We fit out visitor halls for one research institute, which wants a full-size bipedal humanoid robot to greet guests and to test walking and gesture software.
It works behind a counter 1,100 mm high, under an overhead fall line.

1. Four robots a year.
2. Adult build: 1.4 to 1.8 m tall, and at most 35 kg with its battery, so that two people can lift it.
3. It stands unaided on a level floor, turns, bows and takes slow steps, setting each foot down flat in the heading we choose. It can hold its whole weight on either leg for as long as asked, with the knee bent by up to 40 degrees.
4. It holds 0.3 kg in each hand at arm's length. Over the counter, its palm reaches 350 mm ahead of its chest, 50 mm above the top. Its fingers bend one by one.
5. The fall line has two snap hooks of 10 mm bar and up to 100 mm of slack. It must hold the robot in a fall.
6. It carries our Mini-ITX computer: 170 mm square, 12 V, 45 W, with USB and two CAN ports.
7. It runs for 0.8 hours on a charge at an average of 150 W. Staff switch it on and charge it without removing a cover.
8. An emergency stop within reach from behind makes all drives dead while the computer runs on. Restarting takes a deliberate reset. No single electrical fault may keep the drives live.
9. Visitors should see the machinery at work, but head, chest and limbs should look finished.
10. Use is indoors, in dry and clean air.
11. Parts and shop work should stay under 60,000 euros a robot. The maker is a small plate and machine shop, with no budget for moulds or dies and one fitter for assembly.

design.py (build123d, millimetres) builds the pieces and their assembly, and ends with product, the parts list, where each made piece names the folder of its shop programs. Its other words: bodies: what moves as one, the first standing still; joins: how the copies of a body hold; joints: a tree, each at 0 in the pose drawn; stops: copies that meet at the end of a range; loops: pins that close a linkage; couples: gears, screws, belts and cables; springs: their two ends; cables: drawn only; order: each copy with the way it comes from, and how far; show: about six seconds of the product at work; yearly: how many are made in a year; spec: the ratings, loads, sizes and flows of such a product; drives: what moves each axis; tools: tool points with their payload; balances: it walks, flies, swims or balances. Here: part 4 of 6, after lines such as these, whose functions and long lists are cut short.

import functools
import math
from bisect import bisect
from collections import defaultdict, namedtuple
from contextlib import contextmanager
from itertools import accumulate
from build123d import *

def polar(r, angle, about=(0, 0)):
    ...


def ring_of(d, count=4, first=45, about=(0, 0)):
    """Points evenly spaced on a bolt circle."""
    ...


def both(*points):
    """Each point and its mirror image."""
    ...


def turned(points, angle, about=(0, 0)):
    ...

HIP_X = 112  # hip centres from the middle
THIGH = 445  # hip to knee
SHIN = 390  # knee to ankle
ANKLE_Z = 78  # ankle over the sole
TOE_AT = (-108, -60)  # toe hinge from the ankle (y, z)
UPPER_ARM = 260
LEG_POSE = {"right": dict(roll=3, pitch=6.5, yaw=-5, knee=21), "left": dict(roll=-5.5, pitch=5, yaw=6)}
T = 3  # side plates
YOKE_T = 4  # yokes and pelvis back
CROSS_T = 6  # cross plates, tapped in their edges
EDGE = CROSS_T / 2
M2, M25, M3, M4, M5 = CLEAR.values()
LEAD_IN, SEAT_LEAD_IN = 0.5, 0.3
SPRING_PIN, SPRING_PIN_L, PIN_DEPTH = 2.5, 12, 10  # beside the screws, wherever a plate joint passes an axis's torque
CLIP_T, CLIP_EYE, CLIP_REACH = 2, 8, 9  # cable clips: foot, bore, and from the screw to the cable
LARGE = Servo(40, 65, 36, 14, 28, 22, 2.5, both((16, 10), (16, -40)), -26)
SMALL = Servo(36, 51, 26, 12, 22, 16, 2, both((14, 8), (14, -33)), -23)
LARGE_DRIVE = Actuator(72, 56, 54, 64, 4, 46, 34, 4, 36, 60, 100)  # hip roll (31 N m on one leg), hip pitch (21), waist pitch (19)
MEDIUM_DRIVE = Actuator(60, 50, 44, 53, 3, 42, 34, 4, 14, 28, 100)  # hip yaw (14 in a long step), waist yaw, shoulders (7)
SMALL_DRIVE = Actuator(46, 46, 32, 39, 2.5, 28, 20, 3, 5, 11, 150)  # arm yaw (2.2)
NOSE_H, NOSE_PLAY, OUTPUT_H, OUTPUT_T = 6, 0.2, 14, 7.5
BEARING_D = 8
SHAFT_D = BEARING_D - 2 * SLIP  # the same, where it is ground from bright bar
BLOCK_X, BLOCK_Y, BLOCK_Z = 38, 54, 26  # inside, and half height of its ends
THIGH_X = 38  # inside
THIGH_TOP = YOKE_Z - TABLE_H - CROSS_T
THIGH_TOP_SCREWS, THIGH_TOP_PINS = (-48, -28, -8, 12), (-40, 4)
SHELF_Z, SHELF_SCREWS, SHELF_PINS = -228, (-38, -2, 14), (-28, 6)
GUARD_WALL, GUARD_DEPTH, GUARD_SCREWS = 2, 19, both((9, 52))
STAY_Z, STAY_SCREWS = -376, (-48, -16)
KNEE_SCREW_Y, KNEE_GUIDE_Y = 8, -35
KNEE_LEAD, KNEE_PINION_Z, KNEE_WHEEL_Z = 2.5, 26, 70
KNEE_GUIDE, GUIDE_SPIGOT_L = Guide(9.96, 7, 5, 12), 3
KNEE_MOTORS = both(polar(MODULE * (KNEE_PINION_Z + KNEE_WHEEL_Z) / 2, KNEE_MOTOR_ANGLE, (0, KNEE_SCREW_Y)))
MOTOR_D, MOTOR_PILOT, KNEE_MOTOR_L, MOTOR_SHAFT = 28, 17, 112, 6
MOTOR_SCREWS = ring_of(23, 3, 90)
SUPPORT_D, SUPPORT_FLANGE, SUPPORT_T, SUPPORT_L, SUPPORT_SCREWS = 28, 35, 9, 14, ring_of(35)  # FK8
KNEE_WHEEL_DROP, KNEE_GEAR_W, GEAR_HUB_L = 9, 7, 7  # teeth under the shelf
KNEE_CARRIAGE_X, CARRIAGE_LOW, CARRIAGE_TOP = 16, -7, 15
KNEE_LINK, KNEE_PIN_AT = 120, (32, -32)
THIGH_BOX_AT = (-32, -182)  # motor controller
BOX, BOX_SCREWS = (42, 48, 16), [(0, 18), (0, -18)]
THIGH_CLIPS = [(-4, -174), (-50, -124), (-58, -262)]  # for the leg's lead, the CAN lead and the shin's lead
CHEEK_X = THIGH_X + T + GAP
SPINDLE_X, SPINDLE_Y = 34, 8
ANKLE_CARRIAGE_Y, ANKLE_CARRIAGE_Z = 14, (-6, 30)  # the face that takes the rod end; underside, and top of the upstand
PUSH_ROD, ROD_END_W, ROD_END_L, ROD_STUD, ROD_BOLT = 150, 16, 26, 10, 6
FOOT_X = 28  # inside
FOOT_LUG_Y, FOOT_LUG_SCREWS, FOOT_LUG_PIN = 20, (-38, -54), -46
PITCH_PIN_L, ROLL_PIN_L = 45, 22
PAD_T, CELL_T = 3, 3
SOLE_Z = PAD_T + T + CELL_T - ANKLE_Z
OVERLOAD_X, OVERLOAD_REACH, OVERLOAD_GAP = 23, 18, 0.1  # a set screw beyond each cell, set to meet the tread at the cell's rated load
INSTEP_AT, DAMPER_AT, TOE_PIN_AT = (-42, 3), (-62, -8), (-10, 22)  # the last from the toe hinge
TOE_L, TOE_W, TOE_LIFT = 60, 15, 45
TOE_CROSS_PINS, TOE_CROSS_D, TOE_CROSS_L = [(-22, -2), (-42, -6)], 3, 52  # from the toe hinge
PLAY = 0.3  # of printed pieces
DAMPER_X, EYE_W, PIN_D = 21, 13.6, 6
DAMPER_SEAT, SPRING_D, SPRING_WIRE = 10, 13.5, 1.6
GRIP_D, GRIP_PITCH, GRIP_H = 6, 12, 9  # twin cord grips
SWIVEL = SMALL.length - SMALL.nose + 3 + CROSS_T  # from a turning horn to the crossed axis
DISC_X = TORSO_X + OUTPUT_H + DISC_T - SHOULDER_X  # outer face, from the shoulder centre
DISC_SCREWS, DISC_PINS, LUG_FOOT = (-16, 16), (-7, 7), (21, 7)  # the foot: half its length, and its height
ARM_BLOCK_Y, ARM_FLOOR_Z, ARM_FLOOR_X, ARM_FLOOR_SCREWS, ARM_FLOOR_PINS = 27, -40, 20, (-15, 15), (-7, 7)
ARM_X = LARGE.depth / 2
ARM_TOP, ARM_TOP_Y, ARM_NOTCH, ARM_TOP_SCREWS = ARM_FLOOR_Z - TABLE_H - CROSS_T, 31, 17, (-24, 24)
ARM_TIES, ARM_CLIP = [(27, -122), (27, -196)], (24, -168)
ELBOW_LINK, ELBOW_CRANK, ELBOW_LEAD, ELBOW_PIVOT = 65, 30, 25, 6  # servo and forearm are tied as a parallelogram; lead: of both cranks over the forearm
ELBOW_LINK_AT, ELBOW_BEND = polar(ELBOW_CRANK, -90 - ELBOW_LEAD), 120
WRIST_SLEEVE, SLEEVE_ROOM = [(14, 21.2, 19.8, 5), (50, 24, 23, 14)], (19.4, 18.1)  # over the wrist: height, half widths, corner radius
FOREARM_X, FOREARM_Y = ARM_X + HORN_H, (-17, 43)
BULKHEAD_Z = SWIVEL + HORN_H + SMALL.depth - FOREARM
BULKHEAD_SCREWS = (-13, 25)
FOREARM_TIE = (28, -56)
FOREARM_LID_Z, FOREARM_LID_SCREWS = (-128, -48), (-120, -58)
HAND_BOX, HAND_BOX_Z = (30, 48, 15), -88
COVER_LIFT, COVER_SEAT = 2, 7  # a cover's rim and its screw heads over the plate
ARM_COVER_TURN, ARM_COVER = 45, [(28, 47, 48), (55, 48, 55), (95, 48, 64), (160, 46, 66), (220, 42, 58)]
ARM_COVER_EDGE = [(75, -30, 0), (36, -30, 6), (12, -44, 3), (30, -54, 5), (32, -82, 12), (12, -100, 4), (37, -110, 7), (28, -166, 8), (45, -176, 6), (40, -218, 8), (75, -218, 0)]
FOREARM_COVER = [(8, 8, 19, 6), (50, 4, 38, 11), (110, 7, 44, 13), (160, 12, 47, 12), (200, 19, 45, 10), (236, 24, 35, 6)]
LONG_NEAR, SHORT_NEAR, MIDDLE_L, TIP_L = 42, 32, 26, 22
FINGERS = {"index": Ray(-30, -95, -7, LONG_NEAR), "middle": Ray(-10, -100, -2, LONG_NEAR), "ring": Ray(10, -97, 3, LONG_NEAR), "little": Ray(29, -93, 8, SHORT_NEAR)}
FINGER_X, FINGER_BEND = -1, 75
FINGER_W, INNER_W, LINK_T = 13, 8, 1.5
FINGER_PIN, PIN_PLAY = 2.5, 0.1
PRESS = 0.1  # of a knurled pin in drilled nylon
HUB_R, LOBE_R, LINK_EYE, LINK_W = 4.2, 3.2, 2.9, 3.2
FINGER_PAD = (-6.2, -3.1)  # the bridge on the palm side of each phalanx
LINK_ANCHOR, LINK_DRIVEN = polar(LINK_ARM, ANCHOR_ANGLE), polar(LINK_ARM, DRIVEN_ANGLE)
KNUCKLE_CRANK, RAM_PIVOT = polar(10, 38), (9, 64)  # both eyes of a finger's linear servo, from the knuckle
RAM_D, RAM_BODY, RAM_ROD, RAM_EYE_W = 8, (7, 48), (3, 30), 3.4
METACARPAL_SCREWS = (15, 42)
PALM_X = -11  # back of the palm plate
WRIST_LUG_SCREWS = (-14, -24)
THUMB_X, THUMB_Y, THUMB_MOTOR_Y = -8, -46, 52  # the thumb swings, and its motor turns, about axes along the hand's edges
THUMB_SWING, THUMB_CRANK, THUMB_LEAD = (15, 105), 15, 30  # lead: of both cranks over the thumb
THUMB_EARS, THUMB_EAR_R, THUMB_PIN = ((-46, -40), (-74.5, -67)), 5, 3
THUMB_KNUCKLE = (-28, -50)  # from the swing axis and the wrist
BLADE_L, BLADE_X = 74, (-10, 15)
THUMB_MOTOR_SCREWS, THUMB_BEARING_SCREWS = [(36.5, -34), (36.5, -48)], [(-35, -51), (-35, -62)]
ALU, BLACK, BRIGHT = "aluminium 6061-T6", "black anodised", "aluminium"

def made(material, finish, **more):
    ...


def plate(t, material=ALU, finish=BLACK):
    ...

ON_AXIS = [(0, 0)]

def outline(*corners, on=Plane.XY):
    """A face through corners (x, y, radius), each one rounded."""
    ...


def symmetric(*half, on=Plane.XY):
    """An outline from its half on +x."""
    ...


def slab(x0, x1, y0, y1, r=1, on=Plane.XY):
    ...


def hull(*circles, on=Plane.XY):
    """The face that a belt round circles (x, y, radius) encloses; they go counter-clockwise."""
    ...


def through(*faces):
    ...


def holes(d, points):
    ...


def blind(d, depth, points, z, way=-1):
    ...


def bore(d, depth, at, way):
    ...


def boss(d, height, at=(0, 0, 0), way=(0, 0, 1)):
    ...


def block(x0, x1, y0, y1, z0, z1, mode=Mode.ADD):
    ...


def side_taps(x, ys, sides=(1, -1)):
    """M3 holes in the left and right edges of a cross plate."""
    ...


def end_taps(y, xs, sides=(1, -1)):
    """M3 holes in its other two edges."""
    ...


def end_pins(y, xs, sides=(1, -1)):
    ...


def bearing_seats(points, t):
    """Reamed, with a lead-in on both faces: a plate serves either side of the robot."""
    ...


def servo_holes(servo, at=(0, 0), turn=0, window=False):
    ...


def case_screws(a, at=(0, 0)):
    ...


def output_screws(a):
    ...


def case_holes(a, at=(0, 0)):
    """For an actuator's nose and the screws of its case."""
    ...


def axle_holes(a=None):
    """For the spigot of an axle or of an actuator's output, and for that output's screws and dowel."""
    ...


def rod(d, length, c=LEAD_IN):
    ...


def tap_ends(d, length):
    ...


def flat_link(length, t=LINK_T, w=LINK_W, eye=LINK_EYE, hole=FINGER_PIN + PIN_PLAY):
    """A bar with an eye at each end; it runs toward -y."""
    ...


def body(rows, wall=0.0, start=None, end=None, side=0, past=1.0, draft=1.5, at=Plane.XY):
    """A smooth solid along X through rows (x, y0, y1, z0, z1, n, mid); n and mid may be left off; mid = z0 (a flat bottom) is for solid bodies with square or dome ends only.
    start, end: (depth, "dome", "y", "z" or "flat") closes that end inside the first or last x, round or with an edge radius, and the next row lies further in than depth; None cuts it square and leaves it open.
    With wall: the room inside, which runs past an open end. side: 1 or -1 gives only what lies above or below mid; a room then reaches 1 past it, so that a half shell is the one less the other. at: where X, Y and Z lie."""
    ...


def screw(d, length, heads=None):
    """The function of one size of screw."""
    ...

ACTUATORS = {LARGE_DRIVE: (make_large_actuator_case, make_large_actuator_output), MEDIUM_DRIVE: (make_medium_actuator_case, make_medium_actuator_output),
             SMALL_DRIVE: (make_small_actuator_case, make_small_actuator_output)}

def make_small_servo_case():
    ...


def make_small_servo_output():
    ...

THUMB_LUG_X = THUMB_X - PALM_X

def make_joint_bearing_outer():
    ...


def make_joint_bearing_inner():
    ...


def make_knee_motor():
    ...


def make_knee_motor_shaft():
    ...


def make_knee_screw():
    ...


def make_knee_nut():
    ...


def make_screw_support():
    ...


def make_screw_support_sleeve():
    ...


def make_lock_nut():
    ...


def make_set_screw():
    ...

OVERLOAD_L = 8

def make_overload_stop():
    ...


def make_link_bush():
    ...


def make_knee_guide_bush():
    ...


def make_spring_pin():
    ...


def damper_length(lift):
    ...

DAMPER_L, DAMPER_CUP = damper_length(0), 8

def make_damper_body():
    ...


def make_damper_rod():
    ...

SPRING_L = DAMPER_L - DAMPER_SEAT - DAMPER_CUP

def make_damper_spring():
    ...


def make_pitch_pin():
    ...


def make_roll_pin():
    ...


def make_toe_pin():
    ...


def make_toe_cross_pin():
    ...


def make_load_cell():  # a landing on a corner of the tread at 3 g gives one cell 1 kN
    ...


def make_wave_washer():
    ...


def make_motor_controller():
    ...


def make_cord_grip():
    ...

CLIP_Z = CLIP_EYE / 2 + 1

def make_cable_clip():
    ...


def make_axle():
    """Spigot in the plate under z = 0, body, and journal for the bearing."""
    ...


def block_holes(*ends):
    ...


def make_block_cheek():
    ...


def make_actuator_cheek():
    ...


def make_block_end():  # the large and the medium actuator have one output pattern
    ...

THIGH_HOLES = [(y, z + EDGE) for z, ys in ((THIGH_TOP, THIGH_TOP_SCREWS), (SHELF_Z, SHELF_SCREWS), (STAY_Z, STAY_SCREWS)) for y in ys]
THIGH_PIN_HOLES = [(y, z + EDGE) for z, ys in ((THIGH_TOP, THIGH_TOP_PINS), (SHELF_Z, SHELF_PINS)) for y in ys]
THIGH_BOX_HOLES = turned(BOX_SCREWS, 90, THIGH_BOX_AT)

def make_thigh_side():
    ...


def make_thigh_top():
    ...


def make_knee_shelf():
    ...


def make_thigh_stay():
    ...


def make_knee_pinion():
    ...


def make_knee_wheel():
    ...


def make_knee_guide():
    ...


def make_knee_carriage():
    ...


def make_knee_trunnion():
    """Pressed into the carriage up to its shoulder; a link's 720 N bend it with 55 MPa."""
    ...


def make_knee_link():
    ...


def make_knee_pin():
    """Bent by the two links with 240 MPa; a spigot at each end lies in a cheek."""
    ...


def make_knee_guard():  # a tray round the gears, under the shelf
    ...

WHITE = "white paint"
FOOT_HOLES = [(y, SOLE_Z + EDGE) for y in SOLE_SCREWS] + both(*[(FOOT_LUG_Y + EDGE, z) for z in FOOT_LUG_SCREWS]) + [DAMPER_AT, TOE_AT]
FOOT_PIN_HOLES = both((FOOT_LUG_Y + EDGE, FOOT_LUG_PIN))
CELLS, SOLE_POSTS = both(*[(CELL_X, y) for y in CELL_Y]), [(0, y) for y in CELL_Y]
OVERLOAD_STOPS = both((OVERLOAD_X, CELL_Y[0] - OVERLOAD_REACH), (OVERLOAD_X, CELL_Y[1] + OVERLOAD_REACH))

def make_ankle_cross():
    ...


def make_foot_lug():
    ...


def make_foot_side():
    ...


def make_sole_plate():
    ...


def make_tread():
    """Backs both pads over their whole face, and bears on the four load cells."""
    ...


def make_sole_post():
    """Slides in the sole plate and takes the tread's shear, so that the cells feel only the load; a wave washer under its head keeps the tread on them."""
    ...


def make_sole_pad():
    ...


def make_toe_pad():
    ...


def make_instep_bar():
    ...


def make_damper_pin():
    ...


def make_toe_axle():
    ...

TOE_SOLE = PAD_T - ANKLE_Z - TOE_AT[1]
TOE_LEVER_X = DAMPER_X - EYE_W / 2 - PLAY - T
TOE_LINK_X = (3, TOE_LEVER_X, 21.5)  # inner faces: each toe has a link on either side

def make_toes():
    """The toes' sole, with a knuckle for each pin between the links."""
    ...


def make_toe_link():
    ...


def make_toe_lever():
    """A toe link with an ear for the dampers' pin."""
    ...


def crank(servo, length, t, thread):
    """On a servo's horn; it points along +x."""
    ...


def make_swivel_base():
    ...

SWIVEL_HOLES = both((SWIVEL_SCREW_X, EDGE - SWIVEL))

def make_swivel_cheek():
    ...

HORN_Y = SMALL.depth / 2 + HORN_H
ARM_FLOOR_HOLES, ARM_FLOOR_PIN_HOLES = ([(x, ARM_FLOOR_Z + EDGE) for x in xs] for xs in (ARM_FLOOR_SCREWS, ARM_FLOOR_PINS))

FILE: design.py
@plate(CROSS_T)
def make_shoulder_back():
    with BuildPart() as p:
        extrude(outline((DISC_X, LUG_FOOT[0], 1), (DISC_X, -LUG_FOOT[0], 1), (23, -23, 21), (23, 23, 21)), CROSS_T)
        axle_holes(MEDIUM_DRIVE)
        side_taps(-DISC_X, DISC_SCREWS, sides=(-1,))
        for z in DISC_PINS:
            bore(SPRING_PIN, PIN_DEPTH, (DISC_X, z, EDGE), (1, 0, 0))
    return p.part


@plate(T)
def make_arm_block_back():
    r = MEDIUM_DRIVE.d / 2 + 1
    with BuildPart() as p:
        extrude(symmetric((ARM_FLOOR_X, ARM_FLOOR_Z, 2), (r, -12, 20), (r, r, r - 1)), T)
        case_holes(MEDIUM_DRIVE)
        holes(M3, ARM_FLOOR_HOLES)
        holes(SPRING_PIN, ARM_FLOOR_PIN_HOLES)
    return p.part


@plate(T)
def make_arm_block_side():
    with BuildPart() as p:
        extrude(symmetric((ARM_FLOOR_X, ARM_FLOOR_Z, 2), (16, 17, 15)), T)
        bearing_seats(ON_AXIS, T)
        holes(M3, ARM_FLOOR_HOLES)
    return p.part


@plate(CROSS_T)
def make_arm_block_floor():
    with BuildPart() as p:
        extrude(slab(-ARM_FLOOR_X, ARM_FLOOR_X, -ARM_BLOCK_Y, ARM_BLOCK_Y), CROSS_T)
        axle_holes(SMALL_DRIVE)
        end_taps(ARM_BLOCK_Y, ARM_FLOOR_SCREWS)
        end_pins(ARM_BLOCK_Y, ARM_FLOOR_PINS, sides=(1,))
    return p.part


ARM_HOLES = [(y, ARM_TOP + EDGE) for y in ARM_TOP_SCREWS]
ELBOW_SERVO_AT = (0, ELBOW_LINK - UPPER_ARM)


@plate(CROSS_T)
def make_arm_top():
    """Its middle reaches through the notch of each side plate, as does the yaw actuator under it."""
    x, y = SMALL_DRIVE.d / 2 + 1, ARM_NOTCH - 1.5
    with BuildPart() as p:
        extrude(symmetric((ARM_X, -ARM_TOP_Y, 1), (ARM_X, -y, 1), (x, -8, 8), (x, 8, 8), (ARM_X, y, 1), (ARM_X, ARM_TOP_Y, 1)), CROSS_T)
        case_holes(SMALL_DRIVE)
        side_taps(ARM_X, ARM_TOP_SCREWS)
    return p.part


@plate(T)
def make_arm_side():
    top, low, end = ARM_TOP + CROSS_T, ARM_TOP - SMALL_DRIVE.length - 3, -UPPER_ARM - 17
    with BuildPart() as p:
        extrude(outline((-ARM_TOP_Y, top, 3), (-ARM_NOTCH, top, 1), (-ARM_NOTCH, low, 4), (ARM_NOTCH, low, 4), (ARM_NOTCH, top, 1), (ARM_TOP_Y, top, 3), (35, -120, 60), (34, -208, 20), (16, -236, 20),
                        (17, end, 15), (-17, end, 15), (-12, -230, 20), (-22, -212, 10), (-21, -140, 20), (-38, -112, 16)), T)
        servo_holes(LARGE, ELBOW_SERVO_AT, 180, window=True)
        bearing_seats([(0, -UPPER_ARM)], T)
        holes(M3, ARM_HOLES + ARM_TIES)
        holes(3, [ARM_CLIP])
        through(outline((-22, -112, 4), (19, -112, 4), (19, -144, 6), (-8, -144, 8)))
    return p.part


@made("stainless steel 303", "stainless steel")
def make_elbow_pin():
    with BuildPart() as p:
        revolve(rod(SHAFT_D, 2 * FOREARM_X, SEAT_LEAD_IN), Axis.Z)
        tap_ends(4, 2 * FOREARM_X)
    return p.part


@plate(T, "aluminium 7075-T6")
def make_elbow_crank():
    return crank(LARGE, ELBOW_CRANK, T, 4)


@plate(YOKE_T, "aluminium 7075-T6", BRIGHT)
def make_elbow_link():
    return flat_link(ELBOW_LINK, YOKE_T, 6, 6, ELBOW_PIVOT + 0.05)


@made(ALU, BRIGHT)
def make_arm_tie():
    with BuildPart() as p:
        revolve(rod(8, 2 * ARM_X), Axis.Z)
        tap_ends(3, 2 * ARM_X)
    return p.part


FOREARM_HOLES = [(BULKHEAD_SCREWS[0], BULKHEAD_Z + EDGE)] + [(FOREARM_Y[0] + EDGE, z) for z in FOREARM_LID_SCREWS]
FOREARM_COVER_HOLES = [FOREARM_TIE, (BULKHEAD_SCREWS[1], BULKHEAD_Z + EDGE)]


@plate(T)
def make_forearm_side():
    front, back = FOREARM_Y
    end = BULKHEAD_Z - SMALL.depth
    with BuildPart() as p:
        extrude(outline((-11, 12, 10), (11, 12, 10), (back - 3, -58, 60), (back, BULKHEAD_Z - 2, 20), (18, end, 10), (-12, end, 8), (front - 1, BULKHEAD_Z, 30), (front - 1, -46, 20), (-24, -26, 10)), T)
        holes(M4, ON_AXIS)
        holes(4, [ELBOW_LINK_AT])
        holes(M3, FOREARM_HOLES + FOREARM_COVER_HOLES)
    return p.part


@plate(CROSS_T)
def make_forearm_bulkhead():
    with BuildPart() as p:
        extrude(slab(-FOREARM_X, FOREARM_X, *FOREARM_Y), CROSS_T)
        servo_holes(SMALL, turn=180)
        through(slab(-10, 10, -SMALL.socket - 4.5, -SMALL.socket + 4.5, 2))
        side_taps(FOREARM_X, BULKHEAD_SCREWS)
    return p.part


HAND_BOX_HOLES = turned(BOX_SCREWS, 0, (0, HAND_BOX_Z))


@plate(CROSS_T)
def make_forearm_lid():
    with BuildPart() as p:
        extrude(slab(-FOREARM_X, FOREARM_X, *FOREARM_LID_Z), CROSS_T)
        holes(M3, HAND_BOX_HOLES)
        side_taps(FOREARM_X, FOREARM_LID_SCREWS)
    return p.part


@made(ALU, BRIGHT)
def make_forearm_tie():
    with BuildPart() as p:
        revolve(rod(8, 2 * FOREARM_X), Axis.Z)
        tap_ends(3, 2 * FOREARM_X)
    return p.part


def cover(sizes, face, screws):
    """A half shell on the outer face of a left limb, with a sunk boss for each screw."""
    rows = [(drop, y0, y1, -5, h, 2.8, 0) for drop, y0, y1, h in sizes]
    shape = dict(side=1, start=(4, "flat"), end=(4, "flat"), draft=0, at=Plane((face + COVER_LIFT, 0, 0), x_dir=(0, 0, -1), z_dir=(1, 0, 0)))
    with BuildPart() as p:
        add(body(rows, **shape))
        add(body(rows, 2, **shape), mode=Mode.SUBTRACT)
        for y, z in screws:
            post = Solid.make_cylinder(4.6, 40, Plane((face + COVER_LIFT + 0.5, y, z), z_dir=(1, 0, 0))) & body(rows, 1, **shape)
            add(post)
            boss(9.2, COVER_LIFT + 1, (face, y, z), (1, 0, 0))
            bore(M3, 40, (face, y, z), (1, 0, 0))
            bore(6.2, 40, (face + COVER_SEAT, y, z), (1, 0, 0))
    return p.part


@made("PA12", WHITE)
def make_left_arm_cover():
    crown, face = Vector(*polar(1, ARM_COVER_TURN)), ARM_X + T
    rows, shape = [(drop, -half, half, -5, h, 2, 0) for drop, half, h in ARM_COVER], dict(side=1, draft=0, at=Plane((0, 0, 0), x_dir=(0, 0, -1), z_dir=crown))
    with BuildPart() as p:
        add(body(rows, **shape))
        add(body(rows, 2, **shape), mode=Mode.SUBTRACT)
        extrude(outline(*ARM_COVER_EDGE, on=Plane((0, 0, 0), x_dir=crown, z_dir=crown.cross(Vector(0, 0, 1)))), 60, both=True, mode=Mode.INTERSECT)
        through(outline((-60, 0, 0), (27, 0, 0), (25, -64, 30), (10, -100, 30), (14, -240, 0), (-60, -240, 0), on=Plane.XZ))  # its rear edge
        for y, z in ARM_TIES:
            add(Solid.make_cylinder(4.4, 50, Plane((face, y, z), z_dir=(1, 0, 0))) & body(rows, 1, **shape))
            bore(M3, 50, (face, y, z), (1, 0, 0))
            bore(6.2, 50, (face + COVER_SEAT, y, z), (1, 0, 0))
    return p.part


@made("PA12", WHITE)
def make_right_arm_cover():
    return mirror(make_left_arm_cover(), Plane.YZ)


@made("PA12", WHITE)
def make_left_forearm_cover():
    return cover(FOREARM_COVER, FOREARM_X + T, FOREARM_COVER_HOLES)


@made("PA12", WHITE)
def make_right_forearm_cover():
    return mirror(make_left_forearm_cover(), Plane.YZ)


SLEEVE_SEAT = 21.5


@made("PA12", "black plastic")
def make_wrist_sleeve():
    """Tapers from the forearm to the hand, over the wrist's servo."""
    (x, y), z = SLEEVE_ROOM, SWIVEL - EDGE
    with BuildPart() as p:
        loft([slab(-u, u, -v, v, r, Plane.XY.offset(h)) for h, u, v, r in WRIST_SLEEVE])
        through(slab(-x, x, -y, y, 2))
        extrude(slab(-12, 12, -SMALL.socket - 5, -SMALL.socket + 5, 3, Plane.XZ), 30, mode=Mode.SUBTRACT)  # for the servo's plug
        for s in (1, -1):
            bore(M3, 30, (0, 0, z), (s, 0, 0))
            bore(6.2, 10, (s * SLEEVE_SEAT, 0, z), (s, 0, 0))
    return p.part


# ================================================================ hand
PRESSED, RUNNING = FINGER_PIN - PRESS, FINGER_PIN + PIN_PLAY  # both drilled
CHEEK_GAP, LINK_SLOT, EYE_SLOT = (w + 2 * PLAY for w in (INNER_W, LINK_T, RAM_EYE_W))
PALM_HOLES = {name: turned([(0, z) for z in METACARPAL_SCREWS], ray.fan, ray) for name, ray in FINGERS.items()}
WRIST_LUG_HOLES = both(*[(HORN_Y + EDGE, z) for z in WRIST_LUG_SCREWS])


@plate(T)
def make_palm_frame():
    """Three cross bars and two rails; its sketch axes are the hand's y and z."""
    with BuildPart() as p:
        extrude(outline((-HORN_Y, -22, 3), (HORN_Y, -22, 3), (HORN_Y, -9, 1), (26, -9, 3), (28, -24, 8), (41, -29, 4), (41, -53, 4), (33, -60, 8), (34, -84, 4), (-8, -91, 60), (-34, -85, 4), (-31, -68, 2),
                        (-39.5, -66, 2), (-39.5, -46, 4), (-29, -36, 10), (-26, -9, 3), (-HORN_Y, -9, 1)), T)
        through(symmetric((17, -29, 4), (21, -47, 4)), outline((-24, -61, 3), (-6, -64, 20), (25, -59, 3), (27, -73, 3), (-8, -79, 30), (-25, -74, 3)))
        holes(M3, WRIST_LUG_HOLES + THUMB_MOTOR_SCREWS)
        holes(M2, sum(PALM_HOLES.values(), THUMB_BEARING_SCREWS))
    return p.part


@plate(CROSS_T)
def make_wrist_lug():
    with BuildPart() as p:
        extrude(outline((PALM_X, 11, 10), (PALM_X, -28, 1), (0.5, -28, 2), (0.5, -17, 8), (11, -8, 10), (11, 11, 10)), CROSS_T)
        holes(M2, ring_of(SMALL.pcd))
        side_taps(-PALM_X, WRIST_LUG_SCREWS, sides=(-1,))
    return p.part


def web(w, *circles):
    """A flat of a finger, w wide, round circles (x, z, radius)."""
    extrude(hull(*circles, on=Plane.XZ), w / 2, both=True)


def gap(w, kept=None):
    """Parts a phalanx into two cheeks; the face that is kept bridges them."""
    room = slab(-20, 20, -BLADE_L - 2, 20, on=Plane.XZ)
    extrude(room - kept if kept else room, w / 2, both=True, mode=Mode.SUBTRACT)


def pin_holes(d, *points):
    for x, z in points:
        bore(d, FINGER_W, (x, -FINGER_W / 2, z), (0, 1, 0))


def eye_bosses(at):
    """Inside both cheeks, up to the eye of a linear servo."""
    for s in (1, -1):
        boss(2 * LINK_EYE, (CHEEK_GAP - EYE_SLOT) / 2, (at[0], s * EYE_SLOT / 2, at[1]), (0, s, 0))


@made("PA12", "black plastic")
def make_metacarpal():
    """From the knuckle back along the palm, and up to a clevis for the finger's servo."""
    sole, (x, z), (front, rear) = PALM_X - FINGER_X, RAM_PIVOT, METACARPAL_SCREWS
    with BuildPart() as p:
        extrude(outline((sole, 7, 2), (-2, 2, 0), (-2, front + 5, 3), (sole + 4, front + 9, 3), (sole + 4, rear - 9, 3), (-2, rear - 5, 3), (-2, rear + 10, 8), (x, z - 2, 0), (x - 3, z + 1, 0), (sole, rear + 8, 4),
                        on=Plane.XZ), INNER_W / 2, both=True)
        web(INNER_W, (0, 0, HUB_R), (-5.5, 10, 3), (*LINK_ANCHOR, LOBE_R))
        boss(2 * HUB_R, INNER_W, (x, -INNER_W / 2, z), (0, 1, 0))
        block(-20, 20, -LINK_SLOT / 2, LINK_SLOT / 2, -10, 7.5, Mode.SUBTRACT)
        block(x - 4.6, 20, -EYE_SLOT / 2, EYE_SLOT / 2, z - 12, z + 10, Mode.SUBTRACT)
        pin_holes(RUNNING, (0, 0))
        pin_holes(PRESSED, LINK_ANCHOR, RAM_PIVOT)
        for at in METACARPAL_SCREWS:
            bore(1.7, 8, (sole, 0, at), (1, 0, 0))
    return p.part


def near_phalanx(length):
    (anchor,), (face, back) = turned([LINK_ANCHOR], 0, (0, -length)), FINGER_PAD
    pad = slab(face, back, 9 - length, -9 - length / 6, 1, Plane.XZ)
    with BuildPart() as p:
        web(FINGER_W, (0, 0, HUB_R), (0, -length, HUB_R))
        web(FINGER_W, (0, 0, 4), (0, -24, 4), (*KNUCKLE_CRANK, LOBE_R))
        web(FINGER_W, (0, -length, 4), (0, 6 - length, 3), (*anchor, LOBE_R))
        gap(CHEEK_GAP)
        extrude(pad, FINGER_W / 2, both=True)
        eye_bosses(KNUCKLE_CRANK)
        pin_holes(PRESSED, (0, 0), (0, -length), KNUCKLE_CRANK, anchor)
        extrude(slab(-1.6, 1.6, 7 - length, -21, 1.5, Plane.XZ), FINGER_W, both=True, mode=Mode.SUBTRACT)
    return p.part


@made("PA12", "black plastic")
def make_near_phalanx():
    return near_phalanx(LONG_NEAR)


@made("PA12", "black plastic")
def make_short_phalanx():
    return near_phalanx(SHORT_NEAR)


@made("PA12", "black plastic")
def make_middle_phalanx():
    face, back = FINGER_PAD
    with BuildPart() as p:
        web(INNER_W, (0, 0, HUB_R), (*LINK_DRIVEN, LOBE_R))
        extrude(outline((2.5, 0, 0), (-2, 0, 0), (-2, -9, 3), (face, -13, 2), (face, 6 - MIDDLE_L, 2), (-2, 4.5 - MIDDLE_L, 0), (-2, -MIDDLE_L, 0), (2.5, -MIDDLE_L, 0), on=Plane.XZ), INNER_W / 2, both=True)
        boss(2 * HUB_R, INNER_W, (0, -INNER_W / 2, -MIDDLE_L), (0, 1, 0))
        gap(LINK_SLOT, slab(face - 1, back, 4.5 - MIDDLE_L, -13, 0.2, Plane.XZ))
        pin_holes(RUNNING, (0, 0), (0, -MIDDLE_L))
        pin_holes(PRESSED, LINK_DRIVEN)
    return p.part


def pointed(start, length):
    """Narrows a tip from the side."""
    extrude(symmetric((FINGER_W, 20, 0), (FINGER_W, -start, 0), (FINGER_W / 2, -start, 0), (3, -length - 1, 0), on=Plane.YZ), 20, both=True, mode=Mode.INTERSECT)


@made("PA12", "black plastic")
def make_fingertip():
    with BuildPart() as p:
        web(FINGER_W, (0, 0, HUB_R), (-2, 2.5 - TIP_L, 2.5), (*LINK_DRIVEN, LOBE_R))
        block(-20, 20, -CHEEK_GAP / 2, CHEEK_GAP / 2, -7, 20, Mode.SUBTRACT)
        pointed(8, TIP_L)
        pin_holes(PRESSED, (0, 0), LINK_DRIVEN)
    return p.part


def link_length(phalanx):
    return math.dist(LINK_ANCHOR, (LINK_DRIVEN[0], LINK_DRIVEN[1] - phalanx))


STAINLESS = "stainless steel 304", "stainless steel"


@plate(LINK_T, *STAINLESS)
def make_near_link():
    return flat_link(link_length(LONG_NEAR))


@plate(LINK_T, *STAINLESS)
def make_short_link():
    return flat_link(link_length(SHORT_NEAR))


@plate(LINK_T, *STAINLESS)
def make_tip_link():
    return flat_link(link_length(MIDDLE_L))


@plate(LINK_T, *STAINLESS)
def make_thumb_link():
    return flat_link(THUMB_MOTOR_Y - THUMB_Y, w=5, eye=3.5)


@made("PA12", "black plastic")
def make_thumb_bearing():
    """A barrel on the thumb's swing axis, with a foot on the palm frame."""
    low, top = THUMB_EARS[1][1] + PLAY, THUMB_EARS[0][0] - PLAY
    with BuildPart() as p:
        boss(2 * THUMB_EAR_R, top - low, (0, 0, low))
        block(-THUMB_LUG_X, THUMB_LUG_X, 0, THUMB_BEARING_SCREWS[0][0] - THUMB_Y + 3.5, low, top)
        blind(THUMB_PIN + PIN_PLAY, top - low, ON_AXIS, top)
        for y, z in THUMB_BEARING_SCREWS:
            bore(1.7, 2 * THUMB_LUG_X, (-THUMB_LUG_X, y - THUMB_Y, z), (1, 0, 0))
    return p.part


THUMB_LEVERS = [polar(THUMB_CRANK, s * THUMB_LEAD - 90) for s in (-1, 1)]  # one for each hand
BLADE_CRANK, BLADE_PIVOT = ((x, -z) for x, z in (KNUCKLE_CRANK, RAM_PIVOT))  # the thumb's servo lies in its blade, the other way round


@made("PA12", "black plastic")
def make_thumb_base():
    (y, z), ((under, top), (low, over)), r = THUMB_KNUCKLE, THUMB_EARS, THUMB_EAR_R
    lobe = (y + BLADE_CRANK[1], z + BLADE_CRANK[0])
    with BuildPart() as p:
        extrude(outline((0, top, 0), (-11, top, 4), (y + 7, z + 3.5, 6), (y, z + 3.5, 0), (y, z - 3.5, 0), (y + 8, z - 3.5, 4), (-12, low, 0), (0, low, 0), on=Plane.YZ), INNER_W / 2, both=True)
        extrude(hull((y, z, HUB_R), (*lobe, LOBE_R), on=Plane.YZ), INNER_W / 2, both=True)
        boss(2 * r, top - low, (0, 0, low))
        extrude(hull((0, 0, r - 0.5), *((*at, LOBE_R) for at in THUMB_LEVERS), on=Plane.XY.offset(low)), 5)
        block(-r - 1, r + 1, -r - 1, r + 1, over, under, Mode.SUBTRACT)
        bore(12, EYE_SLOT, (-EYE_SLOT / 2, *lobe), (1, 0, 0))
        blind(THUMB_PIN - PRESS, top - low, ON_AXIS, top)
        blind(PRESSED, 5, THUMB_LEVERS, low, 1)
        for d, at in ((RUNNING, (y, z)), (PRESSED, lobe)):
            bore(d, INNER_W, (-INNER_W / 2, *at), (1, 0, 0))
    return p.part


@made("PA12", "black plastic")
def make_thumb_blade():
    face, back = BLADE_X
    with BuildPart() as p:
        extrude(outline((HUB_R, HUB_R, 4), (-HUB_R, HUB_R, 4), (face, -24, 50), (face + 2, -52, 40), (5, -BLADE_L, 3), (12, -BLADE_L, 3), (back + 1, -44, 90), (back, -20, 16), (HUB_R, -8, 6), on=Plane.XZ), FINGER_W / 2, both=True)
        gap(CHEEK_GAP, outline((-19, -14, 0), (face + 4.5, -14, 0), (face + 5, -51, 20), (4.5, -68, 0), (19, -68, 0), (19, -BLADE_L - 1, 0), (-19, -BLADE_L - 1, 0), on=Plane.XZ))
        extrude(slab(0, 4, -11, -4, 0.5, Plane.XZ) - hull((0, 0, HUB_R), (*BLADE_CRANK, LOBE_R), on=Plane.XZ), CHEEK_GAP / 2 + 1, both=True)  # meets the base when the thumb is straight
        eye_bosses(BLADE_PIVOT)
        pointed(BLADE_L - 5, BLADE_L)
        pin_holes(PRESSED, (0, 0), BLADE_PIVOT)
    return p.part


# ================================================================ placing: frames, copies, joints and steps
MAKERS, PLACES, BODIES = {}, defaultdict(list), defaultdict(list)
JOINS, JOINTS, LOOPS, COUPLES, STOPS, SPRINGS, DRIVES, TOOLS, CABLES = ([] for _ in range(9))
STEPS = [[]]  # the order of assembly, and the open sub-assemblies
FITTED_AT, BENCHES = {}, {}
OUT, IN = (0, 0, 1), (0, 0, -1)
X, Y, Z = (1, 0, 0), (0, 1, 0), (0, 0, 1)
PHALANX_MAKERS = [make_metacarpal, make_near_phalanx, make_short_phalanx, make_middle_phalanx, make_fingertip, make_thumb_blade]


def xyz(v):
    return [round(c, 12) for c in v]


def step(copies, way=None, travel=None, path=None):
    how = {"path": path} if path else {"from": xyz(way), "travel": travel}
    STEPS[-1].append({"put": copies, **how} if STEPS[-1] else {"put": copies})
    FITTED_AT.update(dict.fromkeys(copies, (STEPS[-1], STEPS[-1][-1])))


@contextmanager
def before_fitting(copy):
    """What is put meanwhile goes onto a unit while that still lies on the bench."""
    if copy not in BENCHES:
        (steps, entry), name = FITTED_AT[copy], f"{copy} with its leads"
        BENCHES[copy], entry["put"] = [{"put": entry["put"]}], ["@" + name]
        steps.insert(steps.index(entry), {"group": name, "steps": BENCHES[copy]})
    STEPS.append(BENCHES[copy])
    yield
    STEPS.pop()

class Frame:
    """A place on a body. The frames of the right limbs are left-handed, which mirrors all that is laid out in them."""

    def __init__(self, body, origin, x, y, z):
        self.body, self.origin, self.x, self.y, self.z = body, Vector(origin), Vector(x), Vector(y), Vector(z)
        self.hand = round(self.x.cross(self.y).dot(self.z))

    def way(self, d):
        return self.x * d[0] + self.y * d[1] + self.z * d[2]

    def point(self, p=(0, 0, 0)):
        return self.origin + self.way(p)

    def local(self, point):
        return tuple((point - self.origin).dot(a) for a in (self.x, self.y, self.z))

    def sub(self, at=(0, 0, 0), x=X, y=Y, z=Z, body=None):
        return Frame(body or self.body, self.point(at), self.way(x), self.way(y), self.way(z))

    def on(self, body):
        return self.sub(body=body)

    def swung(self, axis, angle):
        return self.sub((0, 0, 0), *(tuple(Vector(e).rotate(Axis((0, 0, 0), axis), angle)) for e in (X, Y, Z)))

    def at(self, x=0, y=0, z=0, turn=0):
        return self.sub((x, y, z)).swung(Z, turn) if turn else self.sub((x, y, z))

    def under(self, z=0):
        return self.sub((0, 0, z), z=IN)

    def side(self, x, out):
        """A face across x that looks toward out; its sketch axes are y and z."""
        return self.sub((x, 0, 0), Y, Z, (out, 0, 0))

    def front(self, y, out):
        """A face across y; its sketch axes are x and z."""
        return self.sub((0, y, 0), X, Z, (0, out, 0))

    def aimed(self, point, across):
        """The same origin, with z toward a point and x as near to a direction as that leaves it."""
        z = (point - self.origin).normalized()
        y = z.cross(across).normalized()
        return Frame(self.body, self.origin, y.cross(z), y, z)

    def place(self, make):
        """A copy here. For a left-handed frame a plate is turned over; a phalanx is symmetric about its own XZ plane, and any other piece about YZ."""
        if getattr(make, "t", None):
            plane = Plane(self.point((0, 0, make.t * (self.hand < 0))), self.x, self.z * self.hand)
        else:
            plane = Plane(self.origin, self.x * (1 if make in PHALANX_MAKERS else self.hand), self.z)
        MAKERS[make.title] = make
        PLACES[make.title].append(Location(plane))
        self.carries = f"{make.title}-{len(PLACES[make.title])}"
        BODIES[self.body].append(self.carries)
        return self.carries

    def put(self, make, way=OUT, travel=40, join=None):
        step([name := self.place(make)], self.way(way), travel)
        if join:
            JOINS.append([name, *join])
        return name

    def unit(self, *parts, way=OUT, travel=40):
        """The parts of one bought unit, each as (frame, function), put in one step."""
        step(names := [frame.place(make) for frame, make in parts], self.way(way), travel)
        return names

    def screws(self, size, points=ON_AXIS, z=0, path=()):
        step([self.at(x, y, z).place(screw(*size)) for x, y in points], self.z, size[1] + 2, [xyz(self.way(move)) for move in path])

    def pins(self, points, t, *plates, path=()):
        """Spring pins, driven flush through a plate t thick into the edge behind it."""
        step(names := [self.at(x, y, t).place(make_spring_pin) for x, y in points], self.z, SPRING_PIN_L + 2, [xyz(self.way(move)) for move in path])
        JOINS.extend([name, other, "press"] for name in names for other in plates)

    def clip(self, at, turn=0):
        """A cable clip; the frame in its eye, with x along the cable."""
        foot = self.at(*at, turn=turn)
        foot.put(make_cable_clip, travel=12)
        foot.screws((3, 6), z=CLIP_T)
        return foot.at(0, CLIP_REACH, CLIP_Z)

    def grip(self, at):
        """A twin cord grip; the frame between its bores, with y along the cables."""
        foot = self.at(*at)
        foot.put(make_cord_grip, travel=12)
        foot.screws((3, 12), z=GRIP_H)
        return foot.at(z=GRIP_H / 2)

    def fix(self, make, points, length=None):
        """A plate, and its M3 screws into the edges behind it."""
        name = self.put(make)
        self.screws((3, length or 2 + 2 * math.ceil(make.t / 2) + 2), points, make.t)
        return name

    @contextmanager
    def aside(self, name, way=OUT, travel=60):
        """What is put meanwhile is built on the bench, and then comes in as one."""
        STEPS.append([])
        yield
        steps = STEPS.pop()
        STEPS[-1].append({"group": name, "steps": steps})
        if len(STEPS[-1]) == 1:
            STEPS[-1].append({"put": ["@" + name]})
        else:
            step(["@" + name], self.way(way), travel)

    def joint(self, kind, name, body, axis, limits=None, now=0, **more):
        way = self.way(axis) * (1 if kind == "slide" else self.hand)
        JOINTS.append({"name": name, "type": kind, "on": self.body, "moves": body, "at": xyz(self.origin), "axis": xyz(way), **more})
        if limits:
            JOINTS[-1]["range"] = [round(v - now, 2) for v in limits]
        child = self.on(body)
        child.name, child.axis = name, way
        return child

    def hinge(self, name, body, at, axis, angle=0, limits=None, **more):
        pivot = self.sub(at).joint("hinge", name, body, axis, limits, angle, **more)
        child = pivot.swung(axis, angle)
        child.name, child.axis = name, pivot.axis
        return child

    def loop(self, other, at=(0, 0, 0), axis=X, **more):
        LOOPS.append({"between": [self.body, other.body], "at": xyz(self.point(at)), "axis": xyz(self.way(axis)), **more})


def drive(link, by, peak, speed, share=0.3):
    DRIVES.append({"joint": link.name, "by": by[:2], "rated": round(share * peak, 2), "peak": peak, "speed": speed, "brake": False})


def meshed(seat, wheel, at, counts):
    """The frame of a pinion at a point of the seat, turned so that its teeth lie in the gaps of the wheel."""
    small, large = counts
    cx, cy, _ = seat.local(wheel.origin)
    line = math.degrees(math.atan2(at[1] - cy, at[0] - cx))
    tooth = math.degrees(math.atan2(wheel.x.dot(seat.y), wheel.x.dot(seat.x)))
    return seat.at(*at, turn=line + 180 + 180 / small + (line - tooth) * large / small)


# ================================================================ the kinds of joint
SERVOS = defaultdict(list)  # for the harness: the frames of each joint's actuator, servo or motor cases
RINGS, JOURNALS = [], []  # inner rings, and what is pushed into them


def bearing(face, holder, shaft_body):
    """A flanged bearing, pressed into a plate from the face's side."""
    outer, inner = face.unit((face, make_joint_bearing_outer), (face.on(shaft_body), make_joint_bearing_inner), travel=10)
    JOINS.append([outer, holder, "press"])
    RINGS.append((inner, shaft_body, face.origin))


def seat_rings():
    """The ankle's dowel pins are pressed into their inner rings; every other journal is a slip fit, set with retaining compound."""
    for ring, owner, at in RINGS:
        journal = min((frame.body != owner, (frame.origin - at).length, name) for name, frame in JOURNALS)[2]
        JOINS.append([ring, journal, "press" if journal.startswith((make_pitch_pin.title, make_roll_pin.title)) else "glue"])


def axle(face, t):
    """The stepped axle on the face of a plate t thick."""
    JOURNALS.append((face.put(make_axle, travel=10), face))
    face.under(-t).screws((5, 10 if t < CROSS_T else 12))


def actuator(seat, output, link, a, t=T, turn=0):
    """An actuator behind a plate t thick, with its nose through it. Both frames lie on the plate's back; the second belongs to the link on the output.
    Gives the frame of the output's face."""
    case, (make_case, make_output) = seat.at(turn=turn), ACTUATORS[a]
    by = case.unit((case, make_case), (output, make_output), way=IN, travel=20)
    case.screws((a.tap, 10 if t < CROSS_T else 12), case_screws(a), t)
    drive(link, by, a.peak, a.speed, a.rated / a.peak)
    SERVOS[link.name].append(case)
    face = output.at(z=OUTPUT_H)
    face.actuator = a
    return face


def bolt_on(face, t):
    """The screws of a plate t thick that lies on an actuator's output."""
    face.screws((face.actuator.bolt, 2 * (t // 2) + 6), output_screws(face.actuator), t)


def on_output(face, make):
    name = face.put(make)
    bolt_on(face, make.t)
    return name


def gimbal_block(cross, pitch_link, carrier, out, turn, on_front=None):
    """The box round a pitch actuator, whose output looks toward out and turns the carrier. Its rear end comes later:
    gives the face of the pitch output, and the function that screws the cheeks to that end."""
    faces = {s: cross.side(s * BLOCK_X, s) for s in (out, -out)}
    faces[out].put(make_actuator_cheek)
    output = actuator(faces[out], carrier.side(out * BLOCK_X, out), pitch_link, LARGE_DRIVE, turn=turn)
    front = cross.front(-BLOCK_Y, -1)
    with cross.aside(f"{cross.body} front end", (-out, 0, 0), 80):
        front.put(make_block_end)
        axle(front.at(z=CROSS_T), CROSS_T)
        if on_front:
            on_front(front.at(z=CROSS_T))
    bearing(faces[-out].at(z=T), faces[-out].put(make_block_cheek), carrier.body)

    def close(end, way=1, path=()):
        for face in faces.values():
            face.screws((3, 8), block_holes(way), T, path)
            face.pins([(way * (BLOCK_Y + EDGE), 0)], T, face.carries, end, path=path)

    close(front.carries, -1)
    return output, close


def swivel(foot, link):
    """A small servo between two cheeks, standing on the horn of another. The foot is at the crossed axis: x across the cheeks, z away from the horn."""
    base = foot.at(z=-SWIVEL).swung(Z, 90)
    base.put(make_swivel_base, travel=15)
    base.screws((2, 10), ring_of(SMALL.pcd), CROSS_T)
    left, right = (foot.side(s * SMALL.depth / 2, s) for s in (1, -1))
    left.fix(make_swivel_cheek, SWIVEL_HOLES)
    horn = Frame(link.body, left.origin, *(link.way(link.local(link.origin + a)) for a in (left.x, left.y, left.z)))
    horn = horn.swung(Z, link.angle * round(link.axis.dot(horn.z)) * horn.hand)
    by = left.unit((left, make_small_servo_case), (horn, make_small_servo_output), way=IN)
    left.screws((2.5, 8), SMALL.holes, T)
    right.fix(make_swivel_cheek, SWIVEL_HOLES)
    right.screws((2.5, 8), SMALL.holes, T)
    drive(link, by, 2.7, 300)
    SERVOS[link.name].append(left)


def ram(name, foot, link, at, makes, lengths, way, travel=20):
    """A linear actuator from a hinge about the foot's y to a point of a link. Gives the names of case and rod."""
    eye = link.point(at)
    case, length = foot.hinge(name, name, (0, 0, 0), Y).aimed(eye, foot.y * -foot.hand), (eye - foot.origin).length
    piston = case.at(z=length).joint("slide", name + " stroke", name + " rod", Z, sorted(lengths), length)
    piston.loop(link)
    SERVOS[name].append(case)
    return foot.unit((case, makes[0]), (piston.under(), makes[1]), *((case.at(), make) for make in makes[2:]), way=way, travel=travel)


def box_on(face, make, at, points, t=T, turn=0):
    """An electronic unit on the face of a plate t thick, screwed from behind."""
    unit = face.at(*at, turn=turn)
    unit.put(make, travel=15)
    face.under(-t).screws((3, 8 if t <= YOKE_T else 12), points)
    return unit


def leg_frames(hips, hand, pose):
    hip = hips.sub((hand * HIP_X, 0, 0), x=(hand, 0, 0)).swung((0, -1, 0), pose["roll"]).swung((-1, 0, 0), pose["pitch"])
    return hip.swung(Z, pose["yaw"]).at(z=-THIGH).swung(X, pose["knee"])


def stance():
    hips = Frame("pelvis", (0, 0, 0), X, Y, Z)
    ankle = lambda hand, pose: leg_frames(hips, hand, pose).point((0, 0, -SHIN)).Z
    low, high = 10, 45
    for _ in range(30):
        LEG_POSE["left"]["knee"] = knee = (low + high) / 2
        low, high = (knee, high) if ankle(1, LEG_POSE["left"]) < ankle(-1, LEG_POSE["right"]) else (low, knee)
    return hips.at(z=ANKLE_Z - ankle(-1, LEG_POSE["right"]))


LINKS = {}  # for the harness
SIDES = ("right", -1), ("left", 1)


def knee_height(angle):
    """Of the knee carriage in the thigh."""
    (y, z), = turned([KNEE_PIN_AT], angle)
    return z - THIGH + math.sqrt(KNEE_LINK ** 2 - (KNEE_SCREW_Y - y) ** 2)


ROD_TOP_X, ROD_FOOT_X = SPINDLE_X + ANKLE_CARRIAGE_Y + ROD_END_W / 2, FOOT_X + T + ROD_END_W / 2


def ankle_height(ball):
    """Of an ankle carriage in the shin, from where its rod meets the foot."""
    x, y, z = ball
    return z + math.sqrt(PUSH_ROD ** 2 - (ROD_TOP_X - abs(x)) ** 2 - (SPINDLE_Y - y) ** 2)


# ================================================================ a leg
def build_knee_drive(side, thigh, shin, angle):
    shelf, height = thigh.at(z=SHELF_Z), knee_height(angle)
    below, top = shelf.under(), shelf.at(0, KNEE_SCREW_Y, CROSS_T)
    carriage = thigh.at(0, KNEE_SCREW_Y, height).joint("slide", f"{side} knee slide", f"{side} knee carriage", Z, (knee_height(0), knee_height(90)), height)
    gear_z = KNEE_WHEEL_DROP + KNEE_GEAR_W
    spindle = below.at(0, KNEE_SCREW_Y, gear_z).joint("hinge", f"{side} knee screw", f"{side} knee screw", Z)
    LINKS[f"{side} knee shelf"] = shelf.put(make_knee_shelf)
    top.unit((top, make_screw_support), (top.on(spindle.body), make_screw_support_sleeve), travel=20)
    top.screws((3, 16), SUPPORT_SCREWS, SUPPORT_T)
    by, pinions = [], []
    for k, at in enumerate(KNEE_MOTORS):
        can, name = shelf.at(*at, CROSS_T), f"{side} knee motor {k + 1}"
        rotor = meshed(below, spindle, at, (KNEE_PINION_Z, KNEE_WHEEL_Z)).joint("hinge", name, name, Z)
        by += can.unit((can, make_knee_motor), (rotor.under(-CROSS_T), make_knee_motor_shaft), travel=30)
        below.at(*at).screws((3, 10), MOTOR_SCREWS)
        hub = rotor.under(KNEE_WHEEL_DROP - 1)
        pinions.append((rotor, hub.put(make_knee_pinion, IN, 20)))
        hub.at(z=GEAR_HUB_L / 2).front(MOTOR_SHAFT / 2 + 4.5, 1).put(make_set_screw, travel=8)
        SERVOS[f"{side} knee"].append(can)
    with thigh.aside(f"{side} knee screw set", IN, 60):
        spun, nut = thigh.unit((spindle.under(GEAR_HUB_L), make_knee_screw), (carriage.at(z=CARRIAGE_TOP), make_knee_nut))
        wheel = spindle.put(make_knee_wheel, IN, 55)
        spindle.at(z=GEAR_HUB_L / 2).front(8.5, 1).put(make_set_screw, travel=8)
    top.on(spindle.body).at(z=SUPPORT_T + 1).put(make_lock_nut, travel=12)
    with thigh.aside(f"{side} knee carriage set", IN, 120):
        block_name = carriage.put(make_knee_carriage)
        carriage.at(0, KNEE_GUIDE_Y - KNEE_SCREW_Y, CARRIAGE_LOW).put(make_knee_guide_bush, travel=30, join=(block_name, "press"))
    below.at(0, KNEE_GUIDE_Y, -GUIDE_SPIGOT_L).put(make_knee_guide, travel=155)
    shelf.screws((KNEE_GUIDE.thread, 12), [(0, KNEE_GUIDE_Y)], CROSS_T)
    thigh.at(z=STAY_Z).put(make_thigh_stay, IN)
    thigh.under(STAY_Z).screws((KNEE_GUIDE.thread, 12), [(0, KNEE_GUIDE_Y)])
    for s in (1, -1):
        name, pin = f"{side} knee link {'outer' if s > 0 else 'inner'}", shin.point((0, *KNEE_PIN_AT))
        _, y, z = carriage.local(pin)
        link = carriage.hinge(name, name, (0, 0, 0), X, math.degrees(math.atan2(y, -z)))
        face = link.side(s * (KNEE_CARRIAGE_X + 1), s)
        with face.aside(name):
            bar = face.put(make_knee_link)
            for z in (0, -KNEE_LINK):
                face.under().at(0, z).put(make_link_bush, travel=10, join=(bar, "press"))
        carriage.side(s * KNEE_CARRIAGE_X, s).put(make_knee_trunnion, travel=22, join=(block_name, "press"))
        link.loop(shin, (0, 0, -KNEE_LINK))
        if s > 0:
            shin.side(CHEEK_X, -1).at(*KNEE_PIN_AT).put(make_knee_pin, travel=50)
    COUPLES.append({"follows": spindle.name, "drive": carriage.name, "ratio": -360 / KNEE_LEAD * round(spindle.axis.dot(carriage.axis)), "between": [spun, nut], "unit": True})
    COUPLES.extend({"follows": rotor.name, "drive": spindle.name, "ratio": -KNEE_WHEEL_Z / KNEE_PINION_Z, "between": [pinion, wheel]} for rotor, pinion in pinions)
    step([below.place(make_knee_guard)], path=[xyz(below.z * (GUARD_DEPTH - 1)), xyz(below.y * 100)])
    shelf.screws((2.9, 13), GUARD_SCREWS, CROSS_T)
    # 1035 N continuous, 1440 N peak and 99 mm/s at the nut. The rating is that of the straight knee, whose lever of 25.5 mm is the shortest.
    drive(shin, by, 36, 120, 26 / 36)


def build_thigh(side, yoke, thigh, shin, angle):
    """Gives the face of the yaw actuator's output."""
    top, count = thigh.at(z=THIGH_TOP), len(THIGH_TOP_SCREWS)
    inner, outer = (thigh.side(s * THIGH_X, s) for s in (-1, 1))
    with thigh.aside(f"{side} knee drive"):
        build_knee_drive(side, thigh, shin, angle)
    with inner.aside(f"{side} inner thigh plate"):
        inner.put(make_thigh_side)
        LINKS[f"{side} thigh box"] = box_on(inner.under(), make_motor_controller, THIGH_BOX_AT, THIGH_BOX_HOLES, turn=90)
    inner.screws((3, 8), THIGH_HOLES[count:], T)
    with thigh.aside(f"{side} hip yaw drive"):
        top.put(make_thigh_top)
        output = actuator(top, yoke.at(z=THIGH_TOP), thigh, MEDIUM_DRIVE, CROSS_T, 180)
    inner.screws((3, 8), THIGH_HOLES[:count], T)
    with outer.aside(f"{side} outer thigh plate"):
        outer.put(make_thigh_side)
        LINKS[f"{side} thigh clips"] = [outer.under().clip(at, turn) for at, turn in zip(THIGH_CLIPS, (180, -90, 90))]
    outer.screws((3, 8), THIGH_HOLES, T)
    for face in (inner, outer):
        face.pins(THIGH_PIN_HOLES[:2], T, face.carries, top.carries)
        face.pins(THIGH_PIN_HOLES[2:], T, face.carries, LINKS[f"{side} knee shelf"])
        bearing(face.at(0, -THIGH, T), face.carries, shin.body)
    return output


def build_foot(side, cross, foot):
    toes = foot.hinge(f"{side} toe", f"{side} toes", (0, *TOE_AT), (-1, 0, 0), 0, (0, TOE_LIFT))
    block_name = cross.put(make_ankle_cross)
    JOURNALS.append((cross.side(-PITCH_PIN_L / 2, 1).put(make_pitch_pin, travel=45, join=(block_name, "press")), cross))
    lugs, sides = [foot.front(s * FOOT_LUG_Y, s) for s in (1, -1)], [foot.side(s * FOOT_X, s) for s in (1, -1)]
    for s, face in zip((1, -1), lugs):
        seat = cross.front(s * BEARING_D / 2, s)  # each roll pin stops on the pitch pin
        JOURNALS.append((seat.put(make_roll_pin, travel=18, join=(block_name, "press")), seat))
        with face.aside(f"{side} foot lug {s + 1}", travel=15):
            bearing(face.under(), face.put(make_foot_lug), cross.body)
    sides[0].put(make_foot_side)
    sides[0].screws((3, 8), FOOT_HOLES[3:7], T)
    inner, below = foot.side(FOOT_X, -1), foot.under(SOLE_Z - CELL_T)
    with inner.aside(f"{side} sole"):
        sole = foot.at(z=SOLE_Z).put(make_sole_plate)
        for at in CELLS:
            foot.under(SOLE_Z).at(*at).put(make_load_cell, travel=8)
        tread = below.put(make_tread)
        for at in SOLE_POSTS:
            foot.at(*at, SOLE_Z + CROSS_T).put(make_wave_washer, travel=8)
            foot.at(*at, SOLE_Z - CELL_T).put(make_sole_post, travel=15)
        below.screws((4, 12), SOLE_POSTS, T)
        for at in OVERLOAD_STOPS:
            foot.at(*at, SOLE_Z - CELL_T + OVERLOAD_GAP + OVERLOAD_L).put(make_overload_stop, travel=12)
        for at in SOLE_POSTS:
            below.at(*at, T).put(make_sole_pad, travel=8, join=(tread, "glue"))
    inner.at(*TOE_AT).put(make_toe_axle)
    with inner.aside(f"{side} toe set", travel=70):
        tips = toes.put(make_toes)
        toes.under(TOE_SOLE).put(make_toe_pad, travel=8, join=(tips, "glue"))
        links = [toes.side(s * x, s).put(make_toe_lever if x == TOE_LEVER_X else make_toe_link, Y, 25) for x in TOE_LINK_X for s in (1, -1)]
        for at in TOE_CROSS_PINS:
            toes.side(-TOE_CROSS_L / 2, 1).at(*at).put(make_toe_cross_pin, travel=55, join=(tips, "press"))
        JOINS.append([toes.side(-27.5, 1).at(*TOE_PIN_AT).put(make_toe_pin, travel=50, join=(links[2], "press")), links[3], "press"])
        for s in (1, -1):
            name, eye = f"{side} damper {'outer' if s > 0 else 'inner'}", toes.point((s * DAMPER_X, *TOE_PIN_AT))
            can = foot.hinge(name, name, (s * DAMPER_X, *DAMPER_AT), X).aimed(eye, foot.x)
            piston = can.at(z=DAMPER_L).joint("slide", name + " stroke", name + " rod", IN, (0, DAMPER_L - damper_length(TOE_LIFT)))
            *ends, spring = foot.unit((can, make_damper_body), (piston.under(), make_damper_rod), (can.at(z=DAMPER_SEAT), make_damper_spring), way=(s, 0, 0), travel=20)
            piston.loop(toes)
            SPRINGS.append({"copy": spring, "from": [can.body, xyz(can.point((0, 0, DAMPER_SEAT)))], "to": [piston.body, xyz(can.point((0, 0, DAMPER_SEAT + SPRING_L)))]})
            if s > 0:
                inner.at(*DAMPER_AT).put(make_damper_pin, travel=25)
    STOPS.extend([{"joint": toes.name, "at": 0, "between": [tips, sole]}, {"joint": toes.name, "at": TOE_LIFT, "between": ends}])
    sides[0].screws((3, 8), FOOT_HOLES[:3] + FOOT_HOLES[7:], T)
    sides[1].fix(make_foot_side, FOOT_HOLES)
    for face in sides:
        for at, lug in zip(FOOT_PIN_HOLES, lugs):
            face.pins([at], T, face.carries, lug.carries)
    inner.at(*INSTEP_AT).put(make_instep_bar, (-0.5, 0.87, 0))
